A national power-grid utility patrols substations and line corridors on foot and by vehicle. Its crews need a battery-powered quadcopter drone with a steerable camera to check alarms, inspect plant and watch a site until help arrives. The utility buys by open tender, so bids are compared on price, weather rating and field repair. A two-person crew carries the drone in a patrol van and flies it from gravel, grass or concrete.

The maker is a small machining and sheet-metal firm. It cannot cut or lay up carbon fibre, and it has one electronics technician.

| Need | Target or limit |
|---|---|
| Volume | 250 a year |
| Mass ready to fly, with camera | 7.0 kg |
| Take-off mass, full payload (flight permit) | 8.0 kg at most |
| Payload, camera and its mount included | 1.5 kg |
| Flight at 35 km/h, no payload | 50 min |
| Hover with camera | 25 min at least |
| Span over turning propellers | 1,450 x 1,450 mm at most |
| Any packed piece | within 500 x 500 x 700 mm |
| Camera view | 120° to each side; 15° above level to straight down; horizon held at 35° of bank |
| Weather | IP65, -20 to +55 °C |
| Landing | 3 g; 100 N snag on the landing gear, lengthwise or sideways |
| Payload mount, shared with other sensors | four M3 on 106 x 70 mm |
| Van chargers | 25.2 V, XT90 connector |
| Damaged rotor unit | changed in 10 min with one hand tool, no soldering |
| Bid price, with camera and one battery | US$14,000 |
| All tooling | US$25,000 |

## Design

**Four rotors that leave the body**

At 8 kg each rotor holds 8 × 9.81 / 4 = 19.6 N. I want about twice that for gusts, so each arm is sized for 40 N. Six rotors might survive a motor failure, but one motor, propeller and controller weigh about 0.32 kg. Two more sets add 0.64 kg before their arms, and the permit has no room for that. With four, one dead motor means a fall, so the manual forbids flight over people.

I choose 444 mm (17.5 inch) propellers. At an estimated 7.5 kg the ideal hover power is 73.6 N × 7.0 m/s of induced flow, or 515 W. A 15 inch propeller would raise this by a sixth. Rotor centres are 789 mm apart across and 842 mm lengthwise, so the discs span 1,233 x 1,286 mm.

At 4,500 rpm (471 rad/s), 129 W ideal per rotor at about 70% efficiency needs 0.39 N m. The bought outrunner is rated at 0.6 N m, with 0.9 at peak. Its 350 rpm per volt gives 7,770 rpm unloaded at 22.2 V, above the 6,600 needed for 39 N. But 6,600 rpm takes 18.9 V before any losses, so full thrust on a low pack isn't shown; it has to be worked out from the motor's resistance, then tried. The motor drives the propeller directly, and a clip under the lower of its two 696 bearings takes the thrust.

The packing limit needs arms that fold or come off. A folding arm keeps its leads, so changing a damaged one still means opening the body. A plug-in arm answers both needs. Each arm goes 42 mm into a corner block, where a three-pole connector mates as it seats. A key pin admits only arms of the right rotor hand. One knob, tightened to 1.5 N m with a 3 mm key, pulls an M4 stud with 1.5 / (0.2 × 0.004) = 1.9 kN. Acting 15 mm inside the collar's mouth, that holds 28 N m against the 40 N × 341 mm = 13.6 N m of full thrust there.

Carbon tube is out, so arms, legs and skids share one 7075-T6 tube, 22 mm outside with a 0.7 mm wall. At the collar's mouth the arm carries 40 N × 341 mm on a section modulus of 242 mm³, or 56 MPa. The legs decide the alloy.

**A box without a body mould**

A moulded shell would look tidy, but a tool for a 388 mm body would take most of the tooling money. I use two routed plates of 2 mm phenolic laminate, with folded 1 mm 5052 walls between them. The walls are welded to a rim and an inner ledge. Lift passes from each milled corner block into deck and bottom plate as shear: 14.5 N m over 73 mm is 200 N in each plane. Only the battery case and the antenna housing get injection moulds. The rubber skid caps and the battery plug's boot have simple compression moulds.

**Skids that catch**

The legs splay 9° to skids 354 mm apart. A 100 N lengthwise snag bends a leg at its cross holes: 100 N × 412 mm on a net modulus of 168 mm³ is 245 MPa, ignoring help from the bonded socket. That nearly uses up 6061 (276 MPa) but is half of what 7075 carries.

Lengthwise, a strut over each leg socket takes the moment up to the deck. Sideways, a 2 mm folded channel joins the two sockets across the body. It sees 100 N × 0.44 m = 44 N m, and I estimate 170 MPa beside its screws against a yield of 193. That is a thin margin.

**A camera hung below**

The camera hangs under the front from the 106 x 70 mm mount. Eight silicone balls isolate it, and four headed pins catch it if a ball tears. A two-axis mount would be lighter but could not hold the horizon in a bank, so pan, tilt and roll each get a direct-drive motor. Geared servos would bring play into the picture.

The rod antenna hangs under the tail, 60° beyond the widest view asked for. Under the nose it would stand 16 mm in front of the lens and cross the middle of the picture from 20° up to about 25° down. The tail costs 0.2 m more coaxial lead, or about 0.3 dB.

To reach 120°/s in 0.1 s (21 rad/s²), pan needs about 0.6 kg × (0.035 m)² × 21 = 0.015 N m of its 0.06. Tilt needs 0.5 × 0.03² × 21 = 0.009 of its 0.03, and roll under 0.001 of its 0.03. This holds only if the head balances, so the camera module sits as far back as the roll motor allows, and a stainless weight sits at the rear. The leads end in narrow plugs that pass the shafts' 6.5 mm bores, so nothing is soldered in place.

**Power, heat and water**

The van chargers fix six cells in series. Six 20 Ah pouch cells hold 444 Wh and weigh 1.5 kg; a second set would break the mass limit. Hover with the camera takes an estimated 840 W, or 38 A. Each arm draws 32 A at most through a 60 A connector and controller. Full thrust thus takes up to 128 A, within the cells' 150 A peak but over the 125 A of the power board's two main terminals, which must give way to larger ones.

With one technician, I buy computer, radio, controllers and gimbal motors as cased units with plugs, and keep only the power board as our own. Computer and radio bolt to the side walls, which take their 16 W. The flight controller hangs on four 0.1 N/mm balls. With about 70 g on them it rides at 12 Hz, well under the rotors' 75 Hz.

The deck squeezes a 4.5 mm foam gasket to 3 mm against hard stops. Screws through deck and walls carry sealing washers. Motor mounts are left to drain, because their controllers are potted.

The main leads run from the board through two glands in the right wall to a shrouded plug. The pack carries the sunk-contact half, so no live pin is exposed. Bare, the closed plug would bear only splashes, so a rubber boot on the pack's leads is stretched over both halves, 6 mm past their joint. It is moulded 5% small to grip, and the aircraft's leads are potted where they enter their half. Arm leads run inside the tubes.

**Putting it together**

Corner blocks are dowelled to the bottom plate and the welded shell comes down over them. Bridge, legs and gimbal follow, then electronics, arms, deck and battery, with propellers last. The pack comes off with two straps, the boot and two plugs. A speed controller drops 40 mm on its lead loops after three lid screws. Opening the body is slow: 16 screws, eight posts and four tray screws. I accept that, because arms, battery and camera come off without it.

**Against the brief**

- Volume, 250 a year: the processes suit it; capacity is to be tested on a first batch.
- Mass with camera, 7.0 kg: missed. I estimate 7.5 kg with leads; aluminium tube and phenolic plate cost weight. That 0.5 kg must come out; where has to be worked out.
- Take-off mass, 8.0 kg: missed with full payload, at an estimated 8.2 kg. For now payload stops at whatever a weighed first article leaves below 8.0 kg, by estimate 1.2 kg. The cut above brings 7.7 kg.
- Payload, 1.5 kg: the mount is sized for 30 N, which is 2 g, but a 3 g landing brings 44 N. A 100 mm strip of the bottom plate, carrying that alone from wall to wall, would see 22 N × 87 mm / 67 mm³ = 29 MPa of the laminate's 100 or so. To be tested at 44 N, and barred by the permit for now.
- 50 min at 35 km/h: missed. An estimated 545 W gives 49 min to an empty pack, with no reserve, or 39 with a fifth kept. Bigger cells weigh too much, so will the utility take 39?
- Hover, 25 min: 444 / 840 gives 32 min to empty, or 25 with a fifth in reserve; to be tested.
- Span: met, 1,233 x 1,286 mm.
- Packed pieces: met. The body with legs and battery is about 385 x 440 x 610 mm; an arm with its propeller in line is 605 mm long.
- Camera view: partly missed. The travel is there, with 150° each side, 20° up to past straight down, and 85° of roll. Looking ahead, that holds the horizon at 35° of bank; looking level towards the low side, the tilt runs out at 20° of bank. A leg stands in the picture near 120° on each side. Each skid crosses it about 60° down. On a taller yoke the camera must hang lower and tilt 50° up, for 15° above level in a 35° bank, and look out under the body's edge; how low, and how the nose clears the arch, has to be worked out. For legs and skids the pilot must turn the aircraft a little, if the utility agrees.
- IP65: missed at the battery plug until its boot has kept out a jet, for stretched rubber grips the corners harder than the flats; the rest is to be tested.
- -20 to +55 °C: to be tested, the camera first.
- Landing and snag: 3 g puts 120 N on a skid. The leg tubes pass by calculation; the leg channel and the struts' screws in the deck are to be tested.
- Payload mount and chargers: met, four M3 on 106 x 70 mm and a six-cell pack with an XT90.
- Rotor unit change: one key and no soldering; the time is to be tested.
- Price and tooling: not costed; both sums have to be worked out against US$14,000 and US$25,000 before we bid. Plate, sheet and tube in place of a moulded shell, and only two injection moulds, serve them.

The model that follows has neither the cut in mass, the taller yoke nor the larger terminals yet. Five things hold up its release:

1. Find the 0.5 kg.
2. Put both questions to the utility.
3. Redraw the yoke.
4. Try the boot.
5. Choose larger main terminals.

design.py (build123d, millimetres) builds the pieces and their assembly, and ends with product, the parts list, where each made piece names the folder of its shop programs. Its other words: bodies: what moves as one, the first standing still; joins: how the copies of a body hold; joints: a tree, each at 0 in the pose drawn; cables: drawn only; order: each copy with the way it comes from, and how far; show: about six seconds of the product at work; yearly: how many are made in a year; spec: the ratings, loads, sizes and flows of such a product; drives: what moves each axis; tools: tool points with their payload; balances: it walks, flies, swims or balances. Part 1 of 5:

FILE: design.py
"""Iroko surveillance quadcopter. The nose points to -y, and the skids stand on z = 0."""

from math import atan2, cos, degrees, hypot, radians, sin, sqrt, tan

from build123d import *


# Screws, ISO metric coarse
PITCH = {2.5: 0.45, 3: 0.5, 4: 0.7}
CORE = {2.5: 2.05, 3: 2.5, 4: 3.3}  # tap drills
CLEAR = {2.5: 2.9, 3: 3.4, 4: 4.5}  # clearance drills
BUTTON_HEAD = {2.5: (4.7, 1.4, 1.5), 3: (5.7, 1.65, 2), 4: (7.6, 2.2, 2.5)}  # ISO 7380: diameter, height, key
SUNK_D, SUNK_H = 6.72, 1.86  # ISO 10642 M3 head
CLINCH_HOLE = 4.2  # for an M3 self-clinching nut or standoff
SEAL_D, SEAL_T = 7, 0.8  # sealing washers, under each M3 head on deck and walls
KEY_PIN_D, KEY_PIN_L, DOWEL_D, DOWEL_L = 2, 8, 3, 8  # spring pins that key or stop, and dowels
TAPPING_D, TAPPING_L, TAPPING_PILOT, TAPPING_CLEAR = 2.2, 9.5, 1.8, 2.6
LEAD_IN = 0.5
CORD, CORD_GAP, CORD_GROOVE = 1.5, 1.25, 2  # O-rings: the cord, what it is squeezed to, and the groove's width
DRAFT = 1  # degrees, on mouldings

# Body
BODY_W, BODY_L, BODY_H = 280, 388, 80
CUT_X, CUT_Y = 28, 31  # the cut corners
BODY_Z = 457
WALL_T, WALL_BEND, WALL_FLANGE, WALL_MITRE = 1, 1, 13, 22
RIM = 3  # square section
WALL_H = BODY_H - RIM
END_WALL_L, SIDE_WALL_L = BODY_W - 2 * CUT_X, BODY_L - 2 * CUT_Y
PLATE_INSET = 3.5  # bottom plate and deck; the deck passes through the rim
FLOOR_T, DECK_T = 2, 2
FLOOR_TOP = BODY_Z  # the walls' flanges stand on the bottom plate
FLOOR_Z = FLOOR_TOP - FLOOR_T
DECK_TOP = 530
DECK_Z = DECK_TOP - DECK_T
GASKET_T, GASKET_GAP = 4.5, 3  # the deck squeezes the foam by a third, down to the ledge's standoffs
LEDGE_IN, LEDGE_TAB, EDGE_SCREW_INSET = 8, 12, 12.5  # the gasket's seat, and its tabs for the screws along the deck's edge
END_TABS, SIDE_TABS = (-38, 38), (-80, 80)
LEDGE_Z = DECK_Z - GASKET_GAP - WALL_T
BEAD_H, BEAD_REACH, BEAD_GAP = 0.8, 5, 0.5  # sealant round the bottom plate, and beside and over the corner blocks
FLANGE_SCREW_INSET = 8.5
END_SCREWS, SIDE_SCREWS = (-70, 70), (-115, 0, 115)
PANEL_W, PANEL_H, PANEL_T, PANEL_Z = 146, 66, 1.5, 498
PANEL_WINDOW, TAPE_T = (130, 50, 5), 0.6
STANDOFF_D, STANDOFF_L, STANDOFF_THREAD = 6, DECK_Z - FLOOR_TOP, 9
POSTS = [(-114, -149), (106, -147), (12, -175), (-87, 16), (106, 82), (75, 160)]  # two more stand in the right leg strut and the rear left block
POST_D, POST_H, POST_FOOT_D, POST_FOOT_H, POST_EDGE = 4, 12, 7, 1.5, 0.4
POST_STUD, POST_THREAD, POST_KEY, POST_KEY_DEPTH, POST_PILOT_DEPTH = 8, 7, 2, 2, 3

# Arms
TUBE_D, TUBE_WALL = 22, 0.7
TUBE_SEAT, TUBE_EDGE = TUBE_D + 0.1, 0.4
SOCKET_D = 27  # collars, sleeves and leg sockets
ARM_Z, ARM_REACH = 497, 362  # from the cut corner to the rotor
ARM_ANGLE = degrees(atan2(CUT_X, CUT_Y))
CORNER_X, CORNER_Y = (BODY_W - CUT_X) / 2, (BODY_L - CUT_Y) / 2
CORNERS = [(-1, -1), (1, -1), (1, 1), (-1, 1)]
PIN_AT = 27  # cross holes, from a tube's end
CROSS_DOWEL_D, CROSS_DOWEL_L, CROSS_DOWEL_THREAD, CROSS_HOLE = 5, 21.4, 7, 5.1  # it lies across a tube, and takes a screw from each side
INSERT_D, INSERT_BORE, INSERT_HOLLOW, INSERT_RING = TUBE_D - 2 * TUBE_WALL - 0.1, 11, 18.5, 9
INSERT_FLANGE_D, INSERT_FLANGE_T, KEY_SLOT, KEY_AT, KEY_TIP = 21.4, 3, 2.2, 1.5, 9.4  # the key pin's place from the shoulder, and its tip from the axis
ROOT_PLUG_D, ROOT_PLUG_L, ROOT_PLUG_AT, ROOT_NOSE_D, ROOT_NOSE_L, ROOT_SOCKET_L = 16, 12, 6, 12, 7, 16  # MT60 connector at the arm's root
POTTING_AT, CABLE_WAY = 10, 15
ARM_LEAD_D, ARM_LEAD_Y, ARM_LEAD_Z, THROTTLE_D, THROTTLE_Z = 3.2, 1.8, -2.6, 1.6, 0.4  # the leads in an arm
LEAD_DIP, LEAD_CROSS = 4.5, 3.5  # where they pass the cross dowel, and where one passes under the other in the body
HOLDER_WALL, HOLDER_SKIRT, HOLDER_BORE, HOLDER_PLAY = 1.2, 6, ROOT_PLUG_D + 2, 0.3  # the cap that holds the body's socket behind a corner block
HOLDER_SLOT, ROOT_LEAD_IN, HARNESS_Z = (9, 16.5), 0.8, 516  # the slot passes the XT60 on the socket's leads
BLOCK_W, BLOCK_OUT, BLOCK_LOW, COLLAR_L = 39, 11, -28, 10
BLOCK_HIGH = LEDGE_Z - BEAD_GAP - ARM_Z
BLOCK_IN, BLOCK_LUG_T, BLOCK_LUG_W = -23, 7, 22
BLOCK_FOOT, BLOCK_TOP = FLOOR_TOP - ARM_Z, DECK_Z - ARM_Z
BLOCK_WEB = -LEDGE_IN - 0.5  # the deck lug rises inside the ledge
BLOCK_STOP, STOP_BORE, ARM_SEAL_AT = -21, 19, -13  # the tube's shoulder and its O-ring
BLOCK_WALL, POCKET_R, POCKET_BOSS, POCKET_TOP, KNOB_COLUMN = 1.5, 3.25, 13.5, 24, 5.5  # lightening pockets
BLOCK_FLOOR_SCREWS = [(u, s * v) for u, v in ((-11.5, 7), (-19, 15)) for s in (-1, 1)]
BLOCK_DOWELS, DOWEL_SEAT, DOWEL_HOLE = [(-11.5, -15.5), (-11.5, 15.5)], DOWEL_D - 0.02, DOWEL_D + 0.1
BLOCK_DECK_SCREWS = [(-18, -6), (-18, 6)]
KNOB_AT = BLOCK_STOP + PIN_AT
INSERT_L = BLOCK_OUT + COLLAR_L - BLOCK_STOP  # it backs the tube as far as the collar's mouth
KNOB_D, KNOB_L, KNOB_GRIP = 7, 28, 14
KNOB_SEAT, KNOB_STUD, KNOB_THREAD, KNOB_WELL, KNOB_HOLE = 16, 11, 7.5, 7.2, 4.5
KNOB_KEY, KNOB_KEY_DEPTH, KNOB_PILOT_DEPTH, KNOB_TUBE_HOLE = 3, 3, 10, 5
KNOB_NECK, KNOB_RING_AT, KNOB_LEAD_IN = KNOB_WELL - 2 * CORD_GAP, 4, 0.3  # for the O-ring that brakes the knob
SLEEVE_START, SLEEVE_END = 46, 95  # from the rotor's axis
SLEEVE_STOP, TONGUE_START, TONGUE_W, TONGUE_R = 51, 25, SOCKET_D, 3
TONGUE_SCREWS = [(x, y) for x in (30, 38) for y in (-10, 10)]
TONGUE_THREAD, TONGUE_RELIEF, TONGUE_UNDER = 7.5, 49, -9  # inside the mount the tongue is cut back from below
SUNK_AT = 13.1  # a countersunk head's face, from the tube's axis
SINK_D = SUNK_D + SOCKET_D - 2 * SUNK_AT
ARM_L = ARM_REACH - SLEEVE_STOP - BLOCK_STOP - INSERT_FLANGE_T
MOUNT_D, MOUNT_H, MOUNT_TOP = 91, 20, 4  # its top, above the arm's axis
MOUNT_PLATE, MOUNT_WALL, LID_T = 2, 1.2, 0.8
MOUNT_UNDER = MOUNT_TOP - MOUNT_PLATE
LID_TOP = MOUNT_TOP - MOUNT_H + LID_T
CHEEK_W, CHEEK_BLEND = 31.4, 10  # the mount's rim runs out beside the sleeve
TONGUE_NOTCH, MOUNT_EDGE, MOUNT_EDGE_R = TONGUE_W + 0.4, 42.5, 3.25
LID_TAB, LID_TAB_W = 55, 22
DRAIN_D, DRAINS = 3, [(0, -38), (0, 38)]
LOBE_PCD, LOBE_R, LOBE_BLEND, LOBE_THREAD = 81, 4, 4.5, 6  # for the lid's screws
MOUNT_EYE, EYE_PCD, PHASE_SLOT, PHASE_Y = 16, 56, (22, 9), 24.5  # the slot passes the motor's plug
ESC_L, ESC_W, ESC_H, ESC_X, ESC_PITCH, ESC_THREAD = 44, 32, 12, -11, 30, 6
ESC_PORT_X, ESC_POLES, PHASE_LEAD_D = -19, (5, 0, -5), 2.2  # a socket on each flank
PHASE_LOOP, SUPPLY_LOOP = (12.5, 38), (15, -35)  # corners of the leads' loops, which let the lid down by 40 mm
ESC_FOOT_D, ESC_PAD_T = 5.5, 0.8  # the feet bear on the lid, and squeeze the 1 mm pad to their height

# Rotor drives
MOTOR_PCD, MOTOR_BASE_D, MOTOR_BASE_T, MOTOR_TUBE_D, MOTOR_TUBE_H = 30, 38, 6, 22, 19
STATOR_D, STATOR_H, STATOR_Z, SLOTS, MAGNETS, AIR_GAP = 72, 8, 8, 24, 28, 0.3
TOOTH_W, MAGNET_T = 3.2, 1.5  # the rest of the ring behind the magnets is steel
MOTOR_BEARING, MOTOR_BEARING_Z = (6, 15, 5), (1.5, 14)  # 696
BELL_D, BELL_SKIRT_D, BELL_CROWN_D, BELL_BORE = 85, 82, 62, 80
BELL_Z, BELL_SHOULDER, BELL_CROWN, BELL_H = 2.2, 21.5, 25, 25.5
BELL_RIBS, BELL_FLUTES = 5, 48
PROP_D, PROP_HUB_D, PROP_HUB_T, PROP_BORE, PROP_SCREWS = 444, 25, 3.5, 4, 15
PROP_CAP_D, PROP_CAP_T = 24, 1
PROP_ANGLES = (-39, 0, 35, -7)
CAMBER, CAMBER_FROM, CAMBER_FULL = 0.06, 18, 50  # of the chord, rising between these radii: 20 N at 4,700 rpm and 39 N at 6,600
BLADE = [  # radius, swept edge, straight edge, pitch angle, thickness
    (11, 5.5, -5.5, 0, 3), (18, 9, -9, 0, 3), (30, 11, -12, 2, 3), (40, 14, -15, 4.5, 3), (50, 18, -17, 6.5, 3), (75, 21, -17, 8.5, 3),
    (112, 23.5, -18, 8.5, 2.8), (140, 24.5, -12, 8, 2.4), (168, 24.5, -7, 7, 2), (194, 19, -4, 6, 1.6), (210, 10, -4, 5.5, 1.2), (PROP_D / 2, -1, -4, 5, 0.8)]

# Landing gear
LEG_SPLAY, SKID_X, SKID_L = 9, 177, 300
CAP_D, CAP_L, CAP_END, CAP_ROUND = 27, 40, 4, 3
SKID_Z = CAP_D / 2
SKID_TUBE_L = SKID_L - 2 * CAP_END
TEE_D, TEE_H = 26, 35
TEE_STOP, TEE_PIN_AT, SPRING_PIN_D = 13, 24, 3
LEG_SPAN = (FLOOR_Z - SKID_Z) / cos(radians(LEG_SPLAY))
LEG_X = SKID_X - LEG_SPAN * sin(radians(LEG_SPLAY))
SOCKET_L, SOCKET_STOP, SOCKET_FLANGE_T, SOCKET_RAIL, SOCKET_EAR, SOCKET_WAIST, SOCKET_BLEND = 48, 8, 8, 10, 6.5, 28, 5.25  # its flange is an H
SOCKET_ROWS, STRUT_ROW, SOCKET_PITCH = (-20, 14), -4, 52  # the outer rows take a sideways knock into the bridge, and the middle one holds the leg strut
SOCKET_SCREWS, STRUT_SCREWS = ([(x, s * SOCKET_PITCH / 2) for x in rows for s in (-1, 1)] for rows in (SOCKET_ROWS, [STRUT_ROW]))
SOCKET_WASHER = (4.3, 9, 0.8)  # ISO 7089
BRIDGE_L, BRIDGE_H, BRIDGE_T = 252, 22, 2  # a skid that catches sideways puts 44 N m into it: 170 MPa of 193 beside the screws, with no help from the strut
BRIDGE_W = SOCKET_PITCH + SOCKET_WASHER[1] + 4 * BRIDGE_T  # the washers reach to the bends
BRIDGE_WINDOWS = {0: (72, 55, 6), -61: (36, 34, 6), 61: (36, 34, 6)}
BRIDGE_TOP = FLOOR_TOP + BRIDGE_T
STRUT_T, STRUT_H, STRUT_FOOT, STRUT_FOOT_H, STRUT_BASE, STRUT_TOP = 8, DECK_Z - BRIDGE_TOP, 60, 6, 38, 10
STRUT_WINDOW, STRUT_WINDOW_TOP = (26, 9), 44
LEG_L = LEG_SPAN - SOCKET_STOP - TEE_STOP
COMPASS_D, COMPASS_L, COMPASS_FORK, COMPASS_LEAD_D = TUBE_D - 2 * TUBE_WALL - 0.2, 50, 5, 2  # in the foot of the left leg
COMPASS_HOLE, COMPASS_HOLE_X = 9, 5  # its lead enters the body beside the leg strut

# On the deck
BATTERY_L, BATTERY_W, BATTERY_H, BATTERY_Y = 228, 122, 63, 72
CASE_T, CELL, CELLS, CELL_Y = 1.5, (116, 128, 8), 6, -13
CELL_TAB, TAB_W, TAB_T, TAB_X, TAB_BOW, TAB_END = 16, 30, 0.3, 28, 3, 4  # the bow gives as the cells swell; the end passes through the board
CASE_H = BATTERY_H - CASE_T
CELL_PAD_T = CASE_H - CASE_T - CELLS * CELL[2]  # the soft pad leaves the cells room to swell
PACK_BOARD_Y = CELL_Y + CELL[1] / 2 + CELL_TAB
CELL_PAD, CELL_PAD_X = (80, CELL[1], 4), -16  # the leads lie beside it
DATA_LEAD_D, DATA_HOLE, DATA_Z = 3, 5, 45  # the pack's data lead leaves its rear face
PACK_VENT, PACK_VENT_HOLE = (0, 83.5), 3
PACK_BOARD_W, RIB_X, RIB_T, RIB_L, RIB_PLAY, RIB_DRAFT = CELL[0] - 4, 52, 1.4, 36, 0.2, 0.5  # a pair of ribs on each side wall takes the board's edge
CLAMP_Y, CLAMP_BAR, CLAMP_BOSS, CLAMP_GAP, CLAMP_RIDGE = -82, (28, 8, 3), 7.5, 3.6, (4.6, 2)  # the cord grip squeezes the main leads by a tenth
CASE_FLARE = 2 * CASE_H * tan(radians(DRAFT))
BASE_W, BASE_L, BASE_R, CASE_ROUND = BATTERY_W + CASE_FLARE, BATTERY_L + CASE_FLARE, 3, 2.3
LEAD_D, LEAD_EXITS, LEAD_EXIT_Y, LEAD_RISE, LEAD_SLOT = 4, (29, 39), -95, 35, (12, 5.5)
CLAMP_X, LEAD_PITCH = sum(LEAD_EXITS) / 2, LEAD_EXITS[1] - LEAD_EXITS[0]
CLAMP_SCREWS = [(k * LEAD_PITCH, 0) for k in (-1, 0, 1)]
TRAY_SPACER, PAD_T = 3, 2
TRAY_Z = DECK_TOP + SEAL_T + TRAY_SPACER
BATTERY_Z = TRAY_Z + WALL_T + PAD_T
TRAY_SCREWS = [(x, y) for x in (-52, 52) for y in (-95, 90)]  # from the battery's middle
TRAY_W, TRAY_L = round(BASE_W + 2 * WALL_T + 0.8), round(BASE_L + 2 * WALL_T + 0.8)  # over its lips
SIDE_LIP, END_LIP = (216, 8), (70, 12)  # length and height
TRAY_WINDOW, TRAY_WINDOWS, PAD, PAD_HOLE = (88, 60, 10), (-70, 0, 70), (BATTERY_W, SIDE_LIP[0], 4), 8
STRAP_W, STRAP_T, STRAPS = 16, 1.5, (5, 133)
PLUG_AT, PLUG_W, PLUG_H, PLUG_L = (146, -141, 546), 21, 10, 15
PLUG_PINS, PLUG_PIN_D, PLUG_SHROUD, PLUG_BACK = 11, 4.5, 7, 6  # XT90
BOOT_T, BOOT_LAP = 1.5, 6  # the boot's wall, and its reach past the plug's joint
HOUSING_FRONT, HOUSING_BROW, HOUSING_REAR = -150, -126, -46.5
HOUSING_W, HOUSING_TOP_W, HOUSING_H, HOUSING_CHIN = 127, 122, 62, 13
HOUSING_WALL = 1.6
HOUSING_LEAN = degrees(atan2(HOUSING_W - HOUSING_TOP_W, 2 * HOUSING_H))
HOUSING_SCREW_Y, HOUSING_SCREW_Z = -82, 16
STATIC_PORT_D, STATIC_PORT_Z = 6, 30  # the barometer's opening in the rear wall, where the battery keeps wind and rain off it
HOOD_W, HOOD_H, HOOD_Y, HOOD_L = 38, 5, -51, 7
DOME_D, DOME_H, DOME_Y = 70, 3, -90
DOME_SEAT = 58
BRACKET_W, BRACKET_L, BRACKET_H, BRACKET_SCREWS = HOUSING_W - 2 * HOUSING_WALL, 20, 23, (-40, 40)
GNSS_D, GNSS_H, GNSS_EARS, GNSS_EAR_T, GNSS_BOSS = 52, 14, 80, 2, 12
DECK_GROMMET = (0, -108)

# Avionics
GIMBAL_Y = -88
PAYLOAD_SCREWS = [(x, y) for x in (-53, 53) for y in (-35, 35)]  # payload mount, M3 on 106 x 70
BOARD_L, BOARD_W, BOARD_T, BOARD_R, BOARD_GAP, BOARD_HOLE = 124, 96, 1.6, 4, 15, 3.2
BOARD_Z = FLOOR_TOP + BOARD_GAP
BOARD_TOP = BOARD_Z + BOARD_T
ARM_SOCKETS = [(34 * sx, 38 * sy) for sx, sy in CORNERS]
XT60, XT60_PINS, XT60_HOLE, XT60_H, XT60_PLUG_H = (15.5, 8), 7.2, 4.5, 8, 15  # Amass XT60
MAIN_PADS, MAIN_HOLE = {"minus": (54, -23), "plus": (54, 7)}, 4.4
HEADERS = {"computer": (-56, -18), "radio": (-56, 0), "payload": (-56, 18), "flight A": (-10, 42), "flight B": (10, 42)}
HEADER_H = 7
MAIN_TERMINAL_D, MAIN_TERMINAL_H, LUG_T, LUG_BARREL_D, LUG_L = 8, 7, 1, 5.6, 15  # M4 terminals, and ring lugs for 6 mm2
ISOLATOR = dict(d=10, gap=10, hole=5, wall=0.4)  # four of 0.1 N/mm round the controller's centre of mass: 12 to 19 Hz, under the arms' 28 and the rotors' 75
ISOLATORS = [(43, 0), (0, 30), (-43, 0), (0, -30)]
AVIONICS_T, AVIONICS_EAR, AVIONICS_TRAY, AVIONICS_WINDOW = 2, 10, (66, 40, 5), (46, 26, 6)
AVIONICS_FRAME, FRAME_WINDOW = (96, 70, 14), (77, 51, 3)  # the window leaves the controller 3.5 mm each way
PILLAR_L, PILLAR_STUD, PILLARS = 40, 8, [(x, y) for x in (-42.5, 42.5) for y in (-25, 25)]  # hexagon standoffs M3 x 40 on studs in the leg bridge
FRAME_Z = BRIDGE_TOP + PILLAR_L
AVIONICS_Z = FRAME_Z - ISOLATOR["gap"] - AVIONICS_T
CONTROLLER = (70, 44, 18)
CONTROLLER_SCREWS = [(x, y) for x in (-28, 28) for y in (-15, 15)]
CONTROLLER_PORTS = {"rotor 1": (-27, -5), "rotor 2": (27, -5), "rotor 3": (27, 5), "rotor 4": (-27, 5), "flight A": (-7, -15), "flight B": (7, -15),
                    "serial": (-21, -15), "satellite": (21, -15), "range": (-7, 15), "arming": (7, 15), "compass": (-21, 15), "pack": (21, 15), "control": (0, 0)}
UNIT_Z = 495
COMPUTER, COMPUTER_Y = (90, 50, 26), -85
COMPUTER_SCREWS = [(x, y) for x in (-38, 38) for y in (-18, 18)]
COMPUTER_PORTS = {"power": (-14, -8), "serial": (-30, 12), "radio": (20, 17), "camera": (-30, -17)}
RADIO, RADIO_Y = (60, 50, 18), -102
RADIO_SCREWS = [(x, y) for x in (-23, 23) for y in (-18, 18)]
RADIO_PORTS, RADIO_JACK = {"power": (-8, 17), "computer": (-20, 17)}, (20, 17)
SMA_D, SMA_PITCH, SMA_JACK_L, SMA_PLUG_D, SMA_PLUG_L, SMA_DEPTH = 6.35, 0.706, 8, 8, 12, 4  # SMA, 1/4-36, 50 ohms
CONTROL_RECEIVER, CONTROL_RECEIVER_X = (44, 20, 9), 36  # behind the front panel, which lets its signal through
DATA_SOCKET_D, DATA_PLUG_D, DATA_PLUG_L, DATA_PLUG_DEPTH = 8, 10, 22, 6  # M8 round connector, IEC 61076-2-104
RANGEFINDER, RANGEFINDER_AT, RANGE_EYES, RANGE_EYE_D, RANGE_SCREWS = (44, 20, 14), (-66, -162), (-7, 7), 10, (-18, 18)
PORT_SIZES = {  # width, height, depth in the socket and length outside it; none goes into another kind's socket
    "Signal plug": (8, 4, 4, 3), "Power plug": (7, 5.5, 4, 3), "Phase plug": (18, 7, 6, 7), "Supply socket": (16, 8, 6, 7),
    "Camera plug": (9, 1.4, 2.5, 1.5), "Motor plug": (5.8, 1.4, 2.8, 1.5)}  # these two pass the gimbal's hollow shafts, the camera's endwise
PORT_KINDS = {"power": "Power plug", "phase": "Phase plug", "supply": "Supply socket", "video": "Camera plug", "tilt": "Motor plug", "bus": "Motor plug", "roll": "Motor plug"}
CONTACT_GRIP = 0.04
LEAD_GLANDS, LEAD_Z = (-50, -18), 503  # a spanner has room at each dome nut
GLAND_D, GLAND_HOLE, GLAND_TL, GLAND_RING, GLAND_S, GLAND_H, GLAND_HEX = 12, 12.2, 8, 1, 15, 21, 5  # cable gland M12 x 1.5
GLAND_NECK, GLAND_SEAL, GLAND_CMAX, GLAND_NS, GLAND_NT, GLAND_PANEL = 12.4, 9.8, 7, 18, 5, 2
FLOOR_GROMMET, HARNESS_HOLE, GROMMET_D, GROMMET_BORE, GROMMET_LIP, GROMMET_SKIN = (-78, -52), 12, 16, 8, 2, 0.8
GIMBAL_LEAD_D, GIMBAL_LEADS, GNSS_LEAD_D = 2.4, [(0.4, -1.6), (-0.4, 1.6)], 2
SPACER_M, SPACER_AF, SPACER_DEPTH = 3, 5.5, BOARD_GAP / 2  # hexagon standoffs M3
HANGER_M, HANGER_PITCH, HANGER_L, HANGER_STUD, HANGER_AF, HANGER_DEPTH = 3, PITCH[3], 5, 6, 5.5, 3.5  # male-female hexagon standoff M3 x 5 + 6
BUTTON_X, BUTTON_HOLE, VENT_X, VENT_HOLE = 30, 12, -30, 6
ANTENNA_Y, ANTENNA_D, ANTENNA_L = 173, 14, 149  # under the tail, out of the camera's picture
ANTENNA_BASE, ANTENNA_TONGUE, ANTENNA_TONGUE_L, ANTENNA_STUD_L, ANTENNA_NUT = 7, 6, 20, 10, (8, 2)
ANTENNA_Z = FLOOR_Z - SEAL_T

# Gimbal
PIVOT_Z, CAMERA_DIP = 344, 14
DAMPER, DAMPER_T = dict(d=14, gap=11, hole=7, wall=1.7), 2
DAMPERS, DAMPER_PCD, DAMPER_RING, DAMPER_EYE = 8, 68, 84, 50
CATCH_D, CATCH_HOLE, CATCH_HEAD, CATCH_HEAD_T, CATCH_GAP, CATCH_THREAD = 6, 10, 15, 1.5, 2.5, 6  # pins that catch the gimbal if a ball tears
CATCH_L = DAMPER["gap"] + DAMPER_T + CATCH_GAP
UPPER_Z = FLOOR_Z - HANGER_L - DAMPER_T
LOWER_Z = UPPER_Z - DAMPER["gap"] - DAMPER_T
DRIVER, DRIVER_Y, DRIVER_SCREWS, DRIVER_PITCH, DRIVER_NECK = (44, 28, 12), 62, (-16, 16), 14, DATA_PLUG_DEPTH + 1  # with five M8 sockets
PAN_MOTOR = dict(d=40, h=17, hub_d=30, hub_h=3.5, base_pcd=22, hub_pcd=23, hub_screws=4)
AIM_MOTOR = dict(d=28, h=17.5, hub_d=15, hub_h=4.5, base_pcd=18, hub_pcd=11, hub_screws=2)  # tilt and roll
SHAFT_BORE, BUS_LEAD_D, VIDEO_LEAD_D, MOTOR_LEAD_D, BUS_Y, VIDEO_Y = 6.5, 1.5, 1.2, 1.2, 0.7, -0.85
SHAFT_POTTING, PILOT_PLAY, PILOT_L = (32, 4), 0.05, 1.5  # the seal in the tilt shaft, and the pilots that centre the motors
STEM_D = 17
STEM_FLANGE_T, STEM_PLAY, STEM_EDGE, STEM_BORE, STEM_THREAD, STEM_SCREWS = 3, 0.1, 0.3, 7.5, 7.5, (-6, 6)
STEM_BUSH, YOKE_HOLE = (6.6, 7.4), 7
STEM_TOP = LOWER_Z - PAN_MOTOR["h"]
YOKE_R, YOKE_T, YOKE_W, YOKE_RISE, YOKE_TOP = 43, 5.5, 20, 7, 48.8
YOKE_IN = YOKE_R - YOKE_T
YOKE_SCREWS = (-AIM_MOTOR["hub_pcd"] / 2, AIM_MOTOR["hub_pcd"] / 2)
YOKE_SPOT_D, YOKE_SPOT_Z, YOKE_SINK = 5.5, 45, 2
GROOVE_W, GROOVE_DEPTH, GROOVE_R = 3, 3, 12.5  # for the harness
STEM_L = STEM_TOP - PIVOT_Z - YOKE_TOP
TILT_BEARING, TILT_BEARING_AT = (5, 11, 5), 30  # 685
AXLE_D, AXLE_L, AXLE_COLLAR_D, AXLE_COLLAR_L, AXLE_EDGE = TILT_BEARING[0] - 0.03, YOKE_IN - TILT_BEARING_AT, 6.8, 2.2, 0.3
BEARING_SEAT = TILT_BEARING[1] + 0.05  # bored for a bonded ring
CAMERA_R, NOSE_R, NOSE_L, NOSE_ROUND, LENS_D, BEZEL_D, BEZEL_DEPTH = 36.5, 31, 62, 2.5, 45, 52, 1
BARREL_ARC = (NOSE_L ** 2 + (CAMERA_R - NOSE_R) ** 2) / (2 * (CAMERA_R - NOSE_R))
NOSE_T, NOSE_FACE_T, WINDOW_D, WINDOW_T, WINDOW_AT, WINDOW_PLAY = 1, 2, 49, 2, 58.5, 0.2
SEAM_AT, SPIGOT_END, NOSE_THREAD, NOSE_PITCH, NOSE_CORE, NOSE_THREAD_END = 17, 26, 69, 0.75, 68.2, 28  # the nose screws onto the body at a flush seam, M69 x 0.75
NOSE_SEAL, NOSE_SEAT, SPIGOT_D, SPIGOT_LAND, RELIEF_D, RELIEF_W = 67, 69.6, 69.5, 1, 67.8, 1.6  # its O-ring, and the thread's relief
NOSE_SEAL_AT, RELIEF_AT = SEAM_AT + SPIGOT_LAND + CORD_GROOVE / 2, SEAM_AT + 2 * SPIGOT_LAND + CORD_GROOVE
WELL_D, WELL_FLOOR, WELL_WALL, WELL_HOLE, TILT_SEAL, ROLL_SEAT = 30, YOKE_IN - AIM_MOTOR["h"], 2, 11, 23, 31
HEAD_SPOT_D = 5.2  # for M2.5 heads
MODULE_D, MODULE_L, MODULE_SPIGOT_D, MODULE_SPIGOT_L, MODULE_PORT_AT = 30, 39, 18, 8.5, 36  # it lies across the tilt axis, for balance
JACKET_BORE, JACKET_D, JACKET_END = MODULE_D + 0.8, 34, 32  # 0.4 of air takes the module's 3 W into the metal body: 11 to 15 K over the air in flight
TROUGH_D, KIDNEY_W, KIDNEY_ARC, KIDNEY_FLOOR = 64, 14.5, 60, -14  # lightening
TROUGH_MID = (TROUGH_D + JACKET_D) / 4
LEAD_WAY_D, LEAD_WAY_FLOOR = 12, -28  # a flute beside the module, in which the leads are taped
LEAD_WAY_X = WELL_FLOOR - WELL_WALL - LEAD_WAY_D / 2
SPLITTER, SPLITTER_X, SPLITTER_PORTS = (6, 22, 5), 26, {"tilt": -7, "bus": 0, "roll": 7}
CRADLE_BORE, CRADLE_L, CRADLE_T, CRADLE_SINK = MODULE_SPIGOT_D + PILOT_PLAY, 13, 4, 2
MODULE_SCREW_AT, MODULE_SUNK_AT = 8.5, MODULE_D / 2 - 0.5  # along the cradle, and from its axis
ROLL_STOP_AT, ROLL_STOP_SEAT, ROLL_STOP_THREAD, ROLL_STOP_X = 29.5, 14.7, 5, 1.3  # a screw's head on the module meets the jacket's step 1.5 degrees past each end of the range
TILT_UP, TILT_DOWN, ROLL = 20, 160, 85  # the ranges, from level
TILT_STOP_R, TILT_GROOVE_W, TILT_GROOVE_DEPTH = 8.5, 3.1, 2.5  # a screw in the yoke runs in a groove of the bearing carrier
CARRIER_SEAT, CARRIER_L, CARRIER_FACE, CARRIER_RELIEF = 25, 14, TILT_BEARING_AT + TILT_BEARING[2], (9, 1)
CARRIER_D, CARRIER_SEAL, CARRIER_SEAL_AT, CARRIER_SCREW_AT, CARRIER_THREAD, CARRIER_LEAD_IN = CARRIER_SEAT - PILOT_PLAY, 22, 5, 10, 7, 33.9
WEIGHT_SEAT, WEIGHT_D, WEIGHT_TOP_D, WEIGHT_T, WEIGHT_RIM, WEIGHT_GRIP, WEIGHT_SINK_D = ROLL_SEAT + 2, 33, 27, 6, 2, 3, 6.5
ROLL_WASHER = (2.5, 6, SEAL_T)

LOW = (Align.CENTER, Align.CENTER, Align.MIN)
HIGH = (Align.CENTER, Align.CENTER, Align.MAX)
UP, DOWN = (0, 0, 1), (0, 0, -1)


# Places and features that many pieces share

def on(point, facing=UP):
    """A place on a face, with z pointing out of it."""
    return Location(Plane(origin=point, z_dir=facing))


def ring(pcd, count, start=0):
    return [(pcd / 2 * cos(radians(start + 360 * k / count)), pcd / 2 * sin(radians(start + 360 * k / count))) for k in range(count)]


def plan(place, points):
    """Where points of a placed piece lie, seen from above."""
    return [tuple((place * Pos(*p)).position)[:2] for p in points]


def octagon(inset=0):
    """The corners of the body's outline, drawn in by inset."""
    a, b = BODY_W / 2 - inset, BODY_L / 2 - inset
    c, s = cos(radians(ARM_ANGLE)), sin(radians(ARM_ANGLE))
    reach = CORNER_X * c + CORNER_Y * s - inset
    y, x = (reach - a * c) / s, (reach - b * s) / c
    return [(a, y), (x, b), (-x, b), (-a, y), (-a, -y), (-x, -b), (x, -b), (a, -y)]


def bore(places, d, depth):
    with Locations(*places):
        Cylinder(d / 2, depth, align=HIGH, mode=Mode.SUBTRACT)


def lead_in(places, d, size=LEAD_IN):
    with Locations(*places):
        Cone(d / 2 - size, d / 2 + size, 2 * size, align=HIGH, mode=Mode.SUBTRACT)


def core_depth(size, thread):
    return thread + 3 * PITCH[size]


def drilled(places, d, depth):
    """A blind hole that ends in the drill's point."""
    bore(places, d, depth)
    with Locations(*[p * Pos(0, 0, -depth) for p in places]):
        Cone(0, d / 2, 0.3 * d, align=HIGH, mode=Mode.SUBTRACT)


def tapped(places, size, thread):
    bore(places, size, thread)
    drilled(places, CORE[size], core_depth(size, thread))


def cross_sinks(along, ways, d=SOCKET_D, sink=SINK_D):
    """Countersunk M3 holes through both walls of a socket, for the screws that pin what lies in it."""
    places = [on(Vector(along) + Vector(way) * d / 2, way) for way in ways]
    bore(places, CLEAR[3], d / 2)
    with Locations(*places):
        Cone(1, sink / 2, sink / 2 - 1, align=HIGH, mode=Mode.SUBTRACT)


def turned(points):
    """The half section (radius, z) of a turned piece."""
    with BuildSketch(Plane.XZ) as section:
        Polygon(*points, align=None)
    return section.sketch


def pierce(holes):
    """Round holes in the sketch at hand, as (points, diameter)."""
    for points, d in holes:
        with Locations(*points):
            Circle(d / 2, mode=Mode.SUBTRACT)


ROOTS = [Location((sx * CORNER_X, sy * CORNER_Y, ARM_Z), (0, 0, degrees(atan2(sy * CUT_X, sx * CUT_Y)))) for sx, sy in CORNERS]  # x runs out along the arm
TIPS = [root * Location((ARM_REACH, 0, 0), (0, 0, 180)) for root in ROOTS]  # x points back along the arm
SPIN = (1, -1, 1, -1)  # anticlockwise, seen from above; it is also the side on which each arm is keyed
MOTORS = [tip * Pos(0, 0, MOUNT_TOP) for tip in TIPS]
ROTORS = [Location(motor.position, (0, 0, angle)) for motor, angle in zip(MOTORS, PROP_ANGLES)]
FEET = [Rot(0, 0, turn) * Location((SKID_X, 0, SKID_Z), (0, -LEG_SPLAY, 0)) for turn in (0, 180)]  # z runs up the leg
HIPS = [foot * Pos(0, 0, LEG_SPAN) for foot in FEET]
FRONT, REAR = Pos(0, -BODY_L / 2, BODY_Z), Location((0, BODY_L / 2, BODY_Z), (0, 0, 180))  # y points into the body
LEFT, RIGHT = Location((-BODY_W / 2, 0, BODY_Z), (0, 0, -90)), Location((BODY_W / 2, 0, BODY_Z), (0, 0, 90))
COMPUTER_PLACE = Location(Plane((WALL_T - BODY_W / 2, COMPUTER_Y, UNIT_Z), (0, 1, 0), (1, 0, 0)))
RADIO_PLACE = Location(Plane((BODY_W / 2 - WALL_T, RADIO_Y, UNIT_Z), (0, -1, 0), (-1, 0, 0)))
PAN = Pos(0, GIMBAL_Y, 0)
YOKE = Pos(0, GIMBAL_Y, PIVOT_Z)
CAMERA = YOKE * Rot(CAMERA_DIP, 0, 0)  # the lens looks along -y
HEAD = CAMERA * Rot(90, 0, 0)  # z runs along the lens
PAN_PLACE = PAN * Location((0, 0, LOWER_Z), (180, 0, 0))
TILT_PLACE = CAMERA * Location(Plane((WELL_FLOOR, 0, 0), (0, 1, 0), (1, 0, 0)))
ROLL_PLACE = HEAD * Pos(0, 0, -ROLL_SEAT)
CRADLE_PLACE = ROLL_PLACE * Pos(0, 0, AIM_MOTOR["h"])
MODULE_PLACE = CRADLE_PLACE * Pos(0, 0, CRADLE_L)
CARRIER_PLACE = CAMERA * Location(Plane((-CARRIER_FACE, 0, 0), (0, -1, 0), (-1, 0, 0)))

WALL_PLACES = (FRONT, REAR, LEFT, RIGHT)
FLANGE_SPOTS = [p for wall, along in zip(WALL_PLACES, (END_SCREWS, END_SCREWS, SIDE_SCREWS, SIDE_SCREWS)) for p in plan(wall, [(x, FLANGE_SCREW_INSET) for x in along])]
TABS = [wall * Pos(x, 0, -BODY_Z) for wall, along in zip(WALL_PLACES, (END_TABS, END_TABS, SIDE_TABS, SIDE_TABS)) for x in along]
EDGE_SPOTS = [p for tab in TABS for p in plan(tab, [(0, EDGE_SCREW_INSET)])]
DOWEL_SPOTS = [p for root in ROOTS for p in plan(root, BLOCK_DOWELS)]
BLOCK_FLOOR_SPOTS = [p for root in ROOTS for p in plan(root, BLOCK_FLOOR_SCREWS)]
BLOCK_DECK_SPOTS = [p for root in ROOTS for p in plan(root, BLOCK_DECK_SCREWS)]
TRAY_SPOTS = plan(Pos(0, BATTERY_Y), TRAY_SCREWS)
STANDOFF_SPOTS = POSTS + TRAY_SPOTS
LEG_SEATS = [Rot(0, 0, turn) * Pos(LEG_X, 0) for turn in (0, 180)]
LEG_SPOTS = [p for seat in LEG_SEATS for p in plan(seat, SOCKET_SCREWS + STRUT_SCREWS)]
STRUT_SPOTS = [p for seat in LEG_SEATS for p in plan(seat, [(STRUT_ROW, 0)])]
COMPASS_SPOTS = plan(LEG_SEATS[1], [(COMPASS_HOLE_X, 0)])
PAYLOAD_SPOTS = plan(PAN, PAYLOAD_SCREWS)
BRACKET_SPOTS = [(x, HOUSING_SCREW_Y) for x in BRACKET_SCREWS]
RANGE_SPOTS = plan(Pos(*RANGEFINDER_AT), [(x, 0) for x in RANGE_SCREWS])
DAMPER_SPOTS, CATCH_SPOTS = ring(DAMPER_PCD, DAMPERS, 180 / DAMPERS), ring(DAMPER_PCD, 4, 45)
LOBE_SPOTS = ring(LOBE_PCD, 3, 60)
MOUNT_EYES = [(0, 0), *ring(EYE_PCD, 8)[3:7]]
ESC_SPOTS = [(ESC_X + s * ESC_PITCH / 2, 0) for s in (-1, 1)]
HUB_SPOTS, CRADLE_SPOTS, AIM_SPOTS = ring(PAN_MOTOR["hub_pcd"], 4, 45), ring(AIM_MOTOR["hub_pcd"], 2, 90), ring(AIM_MOTOR["base_pcd"], 4, 45)
MOTOR_SPOTS = ring(MOTOR_PCD, 4, 45)
PROP_SPOTS = ring(PROP_SCREWS, 2)


# Body

def make_plate(thickness, holes):
    with BuildPart() as plate:
        with BuildSketch():
            Polygon(*octagon(PLATE_INSET), align=None)
            pierce(holes)
        extrude(amount=thickness)
    return plate.part


def make_bottom_plate():
    return make_plate(FLOOR_T, [
        (FLANGE_SPOTS + BLOCK_FLOOR_SPOTS + STANDOFF_SPOTS + PAYLOAD_SPOTS + RANGE_SPOTS, CLEAR[3]),
        (DOWEL_SPOTS, DOWEL_HOLE),
        (COMPASS_SPOTS, COMPASS_HOLE),
        (LEG_SPOTS, CLEAR[4]),
        ([(0, ANTENNA_Y)], SMA_D + 0.15),
        ([FLOOR_GROMMET], HARNESS_HOLE),
        (plan(Pos(*RANGEFINDER_AT), [(x, 0) for x in RANGE_EYES]), RANGE_EYE_D + 0.5)])


def make_deck():
    return make_plate(DECK_T, [(BLOCK_DECK_SPOTS + EDGE_SPOTS + STANDOFF_SPOTS + STRUT_SPOTS + BRACKET_SPOTS, CLEAR[3]), ([DECK_GROMMET], HARNESS_HOLE)])


def make_frame(outside, inside, thickness):
    with BuildPart() as frame:
        with BuildSketch():
            Polygon(*octagon(outside), align=None)
            Polygon(*octagon(inside), align=None, mode=Mode.SUBTRACT)
        extrude(amount=thickness)
    return frame.part


def make_rim():
    return make_frame(0, RIM, RIM)


def make_ledge():
    """Welded inside the walls: it carries the gasket, and the deck's screws draw it up and hold the walls' tops."""
    with BuildPart() as ledge:
        with BuildSketch():
            Polygon(*octagon(WALL_T), align=None)
            Polygon(*octagon(LEDGE_IN), align=None, mode=Mode.SUBTRACT)
            with Locations(*[tab * Pos(0, EDGE_SCREW_INSET - 2, 0) for tab in TABS]):
                SlotOverall(LEDGE_TAB + 4, LEDGE_TAB, rotation=90)
            pierce([(EDGE_SPOTS, CLINCH_HOLE)])
        extrude(amount=WALL_T)
    return ledge.part


def make_deck_gasket():
    return make_frame(PLATE_INSET, LEDGE_IN, GASKET_T)


def make_seam_sealant():
    """A bead round the bottom plate's edge, which rises on both sides of each corner block and closes over it, under the ledge."""
    walls = [place * make_wall(length, screws) for place, length, screws in zip(WALL_PLACES, (END_WALL_L, END_WALL_L, SIDE_WALL_L, SIDE_WALL_L), (END_SCREWS, END_SCREWS, SIDE_SCREWS, SIDE_SCREWS))]
    with BuildPart() as bead:
        add(Pos(0, 0, FLOOR_TOP - BEAD_H) * make_frame(WALL_T, PLATE_INSET, 2 * BEAD_H))
        with BuildSketch(Plane.XY.offset(FLOOR_TOP)):
            Polygon(*octagon(WALL_T), align=None)
            Polygon(*octagon(BEAD_REACH), align=None, mode=Mode.SUBTRACT)
            with BuildSketch(mode=Mode.INTERSECT):
                for root in ROOTS:
                    Polygon(*plan(root, [(0, -BLOCK_W), (0, BLOCK_W), (-BEAD_REACH, BLOCK_W), (-BEAD_REACH, -BLOCK_W)]), align=None)
        extrude(amount=LEDGE_Z - FLOOR_TOP)
        with Locations(*[root * Pos(0, 0, BLOCK_HIGH) for root in ROOTS]):
            Box(2 * BLOCK_W, BLOCK_W, BLOCK_HIGH - BLOCK_FOOT - BEAD_H, align=HIGH, mode=Mode.SUBTRACT)
        with Locations(*[root * Pos(-PLATE_INSET, 0, BLOCK_FOOT) for root in ROOTS]):
            Box(BLOCK_W, BLOCK_W, 2 * BEAD_H, align=(Align.MAX, Align.CENTER, Align.MIN), mode=Mode.SUBTRACT)
        add(walls, mode=Mode.SUBTRACT)
    return bead.part


def make_wall(length, screws, holes=(), window=None):
    """An upright sheet whose mitred flange is screwed to the bottom plate; holes are (x, z) on its face."""
    root = WALL_T + WALL_BEND
    with BuildPart() as wall:
        with BuildSketch(Plane.YZ) as section:
            Polygon((0, 0), (WALL_FLANGE, 0), (WALL_FLANGE, WALL_T), (WALL_T, WALL_T), (WALL_T, WALL_H), (0, WALL_H), align=None)
            fillet(section.vertices().sort_by_distance((WALL_T, WALL_T, 0))[0], WALL_BEND)
            fillet(section.vertices().sort_by_distance((0, 0, 0))[0], root)
        extrude(amount=length / 2, both=True)
        with BuildSketch():
            for s in (-1, 1):
                Polygon(*[(s * length / 2, root), (s * length / 2, WALL_FLANGE), (s * (length / 2 - WALL_MITRE), WALL_FLANGE)][::s], align=None)
        extrude(amount=WALL_T, mode=Mode.SUBTRACT)
        bore([on((x, FLANGE_SCREW_INSET, WALL_T)) for x in screws], CLINCH_HOLE, WALL_T)
        for points, d in holes:
            bore([on((x, 0, z), (0, -1, 0)) for x, z in points], d, WALL_T)
        if window:
            with BuildSketch(Plane.XZ), Locations((0, PANEL_Z - BODY_Z)):
                RectangleRounded(*window)
            extrude(amount=-WALL_T, mode=Mode.SUBTRACT)
    return wall.part


def make_front_wall():
    return make_wall(END_WALL_L, END_SCREWS, window=PANEL_WINDOW)


def make_rear_wall():
    return make_wall(END_WALL_L, END_SCREWS, [([(-BUTTON_X, UNIT_Z - BODY_Z)], BUTTON_HOLE + 0.2), ([(-VENT_X, UNIT_Z - BODY_Z)], VENT_HOLE),
                                              ([(0, UNIT_Z - BODY_Z)], DATA_SOCKET_D + 0.2)])


def make_left_wall():
    return make_wall(SIDE_WALL_L, SIDE_SCREWS, [(plan(Pos(-COMPUTER_Y, UNIT_Z - BODY_Z), COMPUTER_SCREWS), CLEAR[3])])

def make_right_wall():
    return make_wall(SIDE_WALL_L, SIDE_SCREWS, [(plan(Pos(RADIO_Y, UNIT_Z - BODY_Z), RADIO_SCREWS), CLEAR[3]), ([(y, LEAD_Z - BODY_Z) for y in LEAD_GLANDS], GLAND_HOLE)])


def make_front_panel():
    with BuildPart() as panel:
        with BuildSketch():
            RectangleRounded(PANEL_W, PANEL_H, 1)
        extrude(amount=PANEL_T)
    return panel.part


def make_panel_tape():  # acrylic foam tape
    with BuildPart() as tape:
        with BuildSketch():
            RectangleRounded(PANEL_W, PANEL_H, 1)
            RectangleRounded(*PANEL_WINDOW, mode=Mode.SUBTRACT)
        extrude(amount=TAPE_T)
    return tape.part


def block_pockets():
    """One pocket under the arm's bore and two above it, beside the lock knob."""
    side, floor = BLOCK_W / 2 - BLOCK_WALL, BLOCK_LOW + BLOCK_WALL
    tip = sqrt((POCKET_BOSS + POCKET_R) ** 2 - (side - POCKET_R) ** 2)
    y, z = (v * POCKET_BOSS / (POCKET_BOSS + POCKET_R) for v in (side - POCKET_R, tip))
    shoulder = (KNOB_COLUMN, sqrt(POCKET_BOSS ** 2 - KNOB_COLUMN ** 2))
    with BuildSketch() as pockets:
        with BuildLine():
            Polyline((side, tip), (side, POCKET_TOP), (KNOB_COLUMN, POCKET_TOP), shoulder)
            RadiusArc(shoulder, (y, z), POCKET_BOSS)
            RadiusArc((y, z), (side, tip), -POCKET_R)
        make_face()
        fillet(pockets.vertices().sort_by(Axis.Y)[-3:], POCKET_R)
        mirror(about=Plane.YZ)
        with BuildLine():
            Polyline((-side, -tip), (-side, floor), (side, floor), (side, -tip))
            RadiusArc((side, -tip), (y, -z), -POCKET_R)
            RadiusArc((y, -z), (-y, -z), POCKET_BOSS)
            RadiusArc((-y, -z), (-side, -tip), -POCKET_R)
        make_face()
        fillet(pockets.vertices().group_by(Axis.Y)[0], POCKET_R)
    return pockets.sketch


def make_corner_block():
    """The arm's axis is x; the lugs behind the wall line are screwed to bottom plate and deck."""
    foot_top = BLOCK_FOOT + BLOCK_LUG_T
    with BuildPart() as block:
        with BuildSketch(Plane.XZ):
            Polygon((BLOCK_IN, BLOCK_FOOT), (-PLATE_INSET, BLOCK_FOOT), (-PLATE_INSET, BLOCK_LOW), (BLOCK_OUT, BLOCK_LOW), (BLOCK_OUT, BLOCK_HIGH),
                    (BLOCK_WEB, BLOCK_HIGH), (BLOCK_WEB, foot_top), (BLOCK_IN, foot_top), align=None)
        extrude(amount=BLOCK_W / 2, both=True)
        with Locations((BLOCK_IN, 0, BLOCK_TOP)):
            Box(BLOCK_WEB - BLOCK_IN, BLOCK_LUG_W, BLOCK_LUG_T, align=(Align.MIN, Align.CENTER, Align.MAX))
        with BuildSketch(Plane.YZ.offset(BLOCK_IN)):
            Circle(SOCKET_D / 2)
        extrude(amount=BLOCK_OUT + COLLAR_L - BLOCK_IN)
        extrude(Plane.YZ.offset(BLOCK_WEB) * block_pockets(), BLOCK_OUT - BLOCK_WALL - BLOCK_WEB, (1, 0, 0), mode=Mode.SUBTRACT)
        mouth = [on((BLOCK_OUT + COLLAR_L, 0, 0), (1, 0, 0))]
        bore(mouth, STOP_BORE, BLOCK_OUT + COLLAR_L - BLOCK_IN)
        bore(mouth, TUBE_SEAT, BLOCK_OUT + COLLAR_L - BLOCK_STOP)
        lead_in(mouth, TUBE_SEAT)
        bore([on((ARM_SEAL_AT + CORD_GROOVE / 2, 0, 0), (1, 0, 0))], TUBE_D + 2 * CORD_GAP, CORD_GROOVE)
        knob = [on((KNOB_AT, 0, BLOCK_HIGH))]
        bore(knob, KNOB_WELL, BLOCK_HIGH - KNOB_SEAT)
        lead_in(knob, KNOB_WELL, KNOB_LEAD_IN)
        bore(knob, KNOB_HOLE, BLOCK_HIGH)
        bore([on((u, v, BLOCK_TOP)) for u, v in BLOCK_DECK_SCREWS], 3, BLOCK_LUG_T)
        bore([on((u, v, BLOCK_FOOT), DOWN) for u, v in BLOCK_FLOOR_SCREWS], 3, BLOCK_LUG_T)
        bore([on((u, v, BLOCK_FOOT), DOWN) for u, v in BLOCK_DOWELS], DOWEL_SEAT, BLOCK_LUG_T)
        bore([on((BLOCK_STOP + KEY_AT, s * SOCKET_D / 2, 0), (0, s, 0)) for s in (-1, 1)], KEY_PIN_D, SOCKET_D / 2)  # the key pin takes one, by the rotor's hand
    return block.part


def make_lock_knob():
    """Its M4 stud passes through the tube into the insert. Keyed up to 1.5 N m, it draws the tube against the top of the bore with 1.9 kN,
    which holds 28 N m against the 13.6 of full thrust."""
    r, neck, low, high = KNOB_D / 2, KNOB_NECK / 2, KNOB_RING_AT - CORD_GROOVE / 2, KNOB_RING_AT + CORD_GROOVE / 2
    with BuildPart() as knob:
        revolve(turned([(0, -KNOB_STUD), (2 - LEAD_IN, -KNOB_STUD), (2, LEAD_IN - KNOB_STUD), (2, 0), (r, 0), (r, low), (neck, low), (neck, high), (r, high),
                        (r, KNOB_L - LEAD_IN), (r - LEAD_IN, KNOB_L), (0, KNOB_L)]))
        drilled([on((0, 0, KNOB_L))], KNOB_KEY, KNOB_PILOT_DEPTH)
        with BuildSketch(Plane.XY.offset(KNOB_L)):
            RegularPolygon(KNOB_KEY / 2, 6, major_radius=False)
        extrude(amount=-KNOB_KEY_DEPTH, mode=Mode.SUBTRACT)
    return knob.part


def make_deck_post():
    """A shouldered M3 screw that holds the deck down."""
    r, foot = POST_D / 2, POST_FOOT_D / 2
    with BuildPart() as post:
        revolve(turned([(0, -POST_STUD), (1.5 - POST_EDGE, -POST_STUD), (1.5, POST_EDGE - POST_STUD), (1.5, 0), (foot, 0), (foot, POST_FOOT_H), (r, POST_FOOT_H),
                        (r, POST_H - POST_EDGE), (r - POST_EDGE, POST_H), (0, POST_H)]))
        drilled([on((0, 0, POST_H))], POST_KEY, POST_PILOT_DEPTH)
        with BuildSketch(Plane.XY.offset(POST_H)):
            RegularPolygon(POST_KEY / 2, 6, major_radius=False)
        extrude(amount=-POST_KEY_DEPTH, mode=Mode.SUBTRACT)
    return post.part


def make_standoff():
    with BuildPart() as standoff:
        Cylinder(STANDOFF_D / 2, STANDOFF_L, align=LOW)
        tapped([on((0, 0, STANDOFF_L)), on((0, 0, 0), DOWN)], 3, STANDOFF_THREAD)
    return standoff.part


# Arms

def make_tube(length, holes):
    """Along z; a hole is (z, the way that it faces, diameter)."""
    with BuildPart() as tube:
        Cylinder(TUBE_D / 2, length, align=LOW)
        Cylinder(TUBE_D / 2 - TUBE_WALL, length, align=LOW, mode=Mode.SUBTRACT)
        for z, way, d in holes:
            bore([on(Vector(0, 0, z) + Vector(way) * TUBE_D / 2, way)], d, TUBE_D / 2)
    return tube.part


SIDES, FLANKS = [(0, 1, 0), (0, -1, 0)], [(1, 0, 0), (-1, 0, 0)]
ARM_HOLES = [(PIN_AT - INSERT_FLANGE_T, (1, 0, 0), KNOB_TUBE_HOLE), *[(ARM_L - PIN_AT, way, CROSS_HOLE) for way in SIDES]]
LEG_HOLES = [*[(LEG_L - PIN_AT, way, CROSS_HOLE) for way in SIDES], *[(TEE_PIN_AT - TEE_STOP, way, SPRING_PIN_D) for way in FLANKS]]
SKID_HOLES = [(SKID_TUBE_L / 2, way, SPRING_PIN_D) for way in FLANKS]


def make_arm_tube():
    """Its inner end is chamfered to pass the O-ring."""
    drilled_tube = make_tube(ARM_L, ARM_HOLES)
    with BuildPart() as tube:
        add(drilled_tube)
        chamfer(tube.edges().group_by(Axis.Z)[0].sort_by(SortBy.RADIUS)[-1], TUBE_EDGE)
    return tube.part


def make_arm_potting():
    """Closes the arm's inner end round its plug and the three leads."""
    with BuildPart() as potting:
        with BuildSketch(Plane.XY.offset(POTTING_AT)):
            Circle(INSERT_HOLLOW / 2)
            pierce([([(ARM_LEAD_Z, s * ARM_LEAD_Y) for s in (-1, 1)], ARM_LEAD_D), ([(THROTTLE_Z, 0)], THROTTLE_D)])
        extrude(amount=PIN_AT - INSERT_RING / 2 - POTTING_AT)
        bore([on((0, 0, ROOT_PLUG_AT + ROOT_PLUG_L))], ROOT_PLUG_D, ROOT_PLUG_L)
    return potting.part


def root_nose(more=0):
    """The arm connector's section, keyed by a flat."""
    with BuildSketch() as nose:
        Circle((ROOT_NOSE_D + more) / 2)
        with Locations((ROOT_NOSE_D / 2, 0)):
            Rectangle(3, ROOT_NOSE_D, mode=Mode.SUBTRACT)
    return nose.sketch


def make_root_plug():
    with BuildPart() as plug:
        Cylinder(ROOT_PLUG_D / 2, ROOT_PLUG_L, align=LOW)
        extrude(root_nose(), ROOT_NOSE_L, mode=Mode.SUBTRACT)
    return plug.part


def make_root_socket():  # on the body's leads; the arm's plug meets it as the arm goes home
    with BuildPart() as socket:
        Cylinder(ROOT_PLUG_D / 2, ROOT_SOCKET_L, align=HIGH)
        extrude(root_nose(CONTACT_GRIP), ROOT_NOSE_L)
        chamfer(socket.edges().group_by(Axis.Z)[-1], ROOT_LEAD_IN)
    return socket.part


BLOCK_BACK, SOCKET_BACK = BLOCK_IN - BLOCK_STOP, ROOT_PLUG_AT - ROOT_SOCKET_L  # from the tube's shoulder


def make_socket_holder():
    """A cap on the corner block's boss, bonded, and pinned by the key pin. The socket is potted in it against its floor, with an arm plugged in as the jig."""
    r, b = (SOCKET_D + HOLDER_PLAY) / 2, HOLDER_BORE / 2
    rim, floor = BLOCK_BACK + HOLDER_SKIRT, SOCKET_BACK - HOLDER_WALL
    with BuildPart() as holder:
        revolve(turned([(0, floor), (b + HOLDER_WALL, floor), (b + HOLDER_WALL, BLOCK_BACK - HOLDER_WALL), (r + HOLDER_WALL, BLOCK_BACK - HOLDER_WALL), (r + HOLDER_WALL, rim),
                        (r, rim), (r, BLOCK_BACK), (b, BLOCK_BACK), (b, SOCKET_BACK), (0, SOCKET_BACK)]))
        with BuildSketch(Plane.XY.offset(floor)):
            RectangleRounded(*HOLDER_SLOT, 2)
        extrude(amount=HOLDER_WALL, mode=Mode.SUBTRACT)
        bore([on((0, SOCKET_D, KEY_AT), (0, 1, 0))], KEY_PIN_D + HOLDER_PLAY, 2 * SOCKET_D)
    return holder.part


def make_tube_insert():
    """Bonded into the arm's root up to its flange, with the knob's screw in it. Tapped right through, it serves both hands: the key slot lies left or right."""
    r, b, hollow, flange = INSERT_D / 2, INSERT_BORE / 2, INSERT_HOLLOW / 2, INSERT_FLANGE_D / 2
    low, high = PIN_AT - INSERT_RING / 2, PIN_AT + INSERT_RING / 2
    with BuildPart() as insert:
        revolve(turned([(hollow, 0), (flange - TUBE_EDGE, 0), (flange, TUBE_EDGE), (flange, INSERT_FLANGE_T), (r, INSERT_FLANGE_T), (r, INSERT_L - TUBE_EDGE), (r - TUBE_EDGE, INSERT_L),
                        (hollow, INSERT_L), (hollow, high), (b, high), (b, low), (hollow, low)]))
        bore([on((r, 0, PIN_AT), (1, 0, 0))], 4, INSERT_D)
        Box(KEY_SLOT, INSERT_FLANGE_D, INSERT_FLANGE_T, align=(Align.CENTER, Align.MAX, Align.MIN), mode=Mode.SUBTRACT)
    return insert.part


def make_cross_dowel():
    with BuildPart() as dowel:
        Cylinder(CROSS_DOWEL_D / 2, CROSS_DOWEL_L, align=LOW)
        tapped([on((0, 0, CROSS_DOWEL_L)), on((0, 0, 0), DOWN)], 3, CROSS_DOWEL_THREAD)
    return dowel.part


def tongue_outline():
    with BuildSketch() as outline:
        Rectangle(TONGUE_W, -LID_TOP, align=(Align.CENTER, Align.MAX))
        fillet(outline.vertices().group_by(Axis.Y)[0], TONGUE_R)
        Circle(SOCKET_D / 2)
    return outline.sketch


def make_sleeve():
    """Takes the tube's outer end; its tongue reaches under the motor mount's top."""
    with BuildPart() as sleeve:
        with BuildSketch(Plane.YZ.offset(SLEEVE_STOP)):
            Circle(SOCKET_D / 2)
        extrude(amount=SLEEVE_END - SLEEVE_STOP)
        extrude(Plane.YZ.offset(TONGUE_START) * tongue_outline(), SLEEVE_STOP - TONGUE_START, (1, 0, 0))
        with Locations((SLEEVE_START, 0, MOUNT_UNDER)):
            Box(SLEEVE_START, 2 * TONGUE_W, SOCKET_D, align=(Align.MAX, Align.CENTER, Align.MIN), mode=Mode.SUBTRACT)
        with Locations((TONGUE_RELIEF, 0, TONGUE_UNDER)):
            Box(TONGUE_RELIEF, 2 * TONGUE_W, SOCKET_D, align=(Align.MAX, Align.CENTER, Align.MAX), mode=Mode.SUBTRACT)
        mouth = [on((SLEEVE_END, 0, 0), (1, 0, 0))]
        bore(mouth, CABLE_WAY, SLEEVE_END - TONGUE_START)
        bore(mouth, TUBE_SEAT, SLEEVE_END - SLEEVE_STOP)
        lead_in(mouth, TUBE_SEAT)
        cross_sinks((SLEEVE_STOP + PIN_AT, 0, 0), SIDES)
        tapped([on((x, y, MOUNT_UNDER)) for x, y in TONGUE_SCREWS], 3, TONGUE_THREAD)
    return sleeve.part


def mount_room():
    """The hollow under the motor mount's top, with three lobes and the notch for the sleeve's tongue."""
    with BuildSketch() as room:
        Circle(MOUNT_D / 2 - MOUNT_WALL)
        with Locations(*LOBE_SPOTS):
            Circle(LOBE_R, mode=Mode.SUBTRACT)
        fillet([v for v in room.vertices() if abs(v.Y) > 0.1 and hypot(v.X, v.Y) > MOUNT_D / 2 - MOUNT_WALL - 0.01], LOBE_BLEND)
        with Locations((MOUNT_D / 2, 0)):
            Rectangle(MOUNT_D / 2, TONGUE_NOTCH)
    return room.sketch
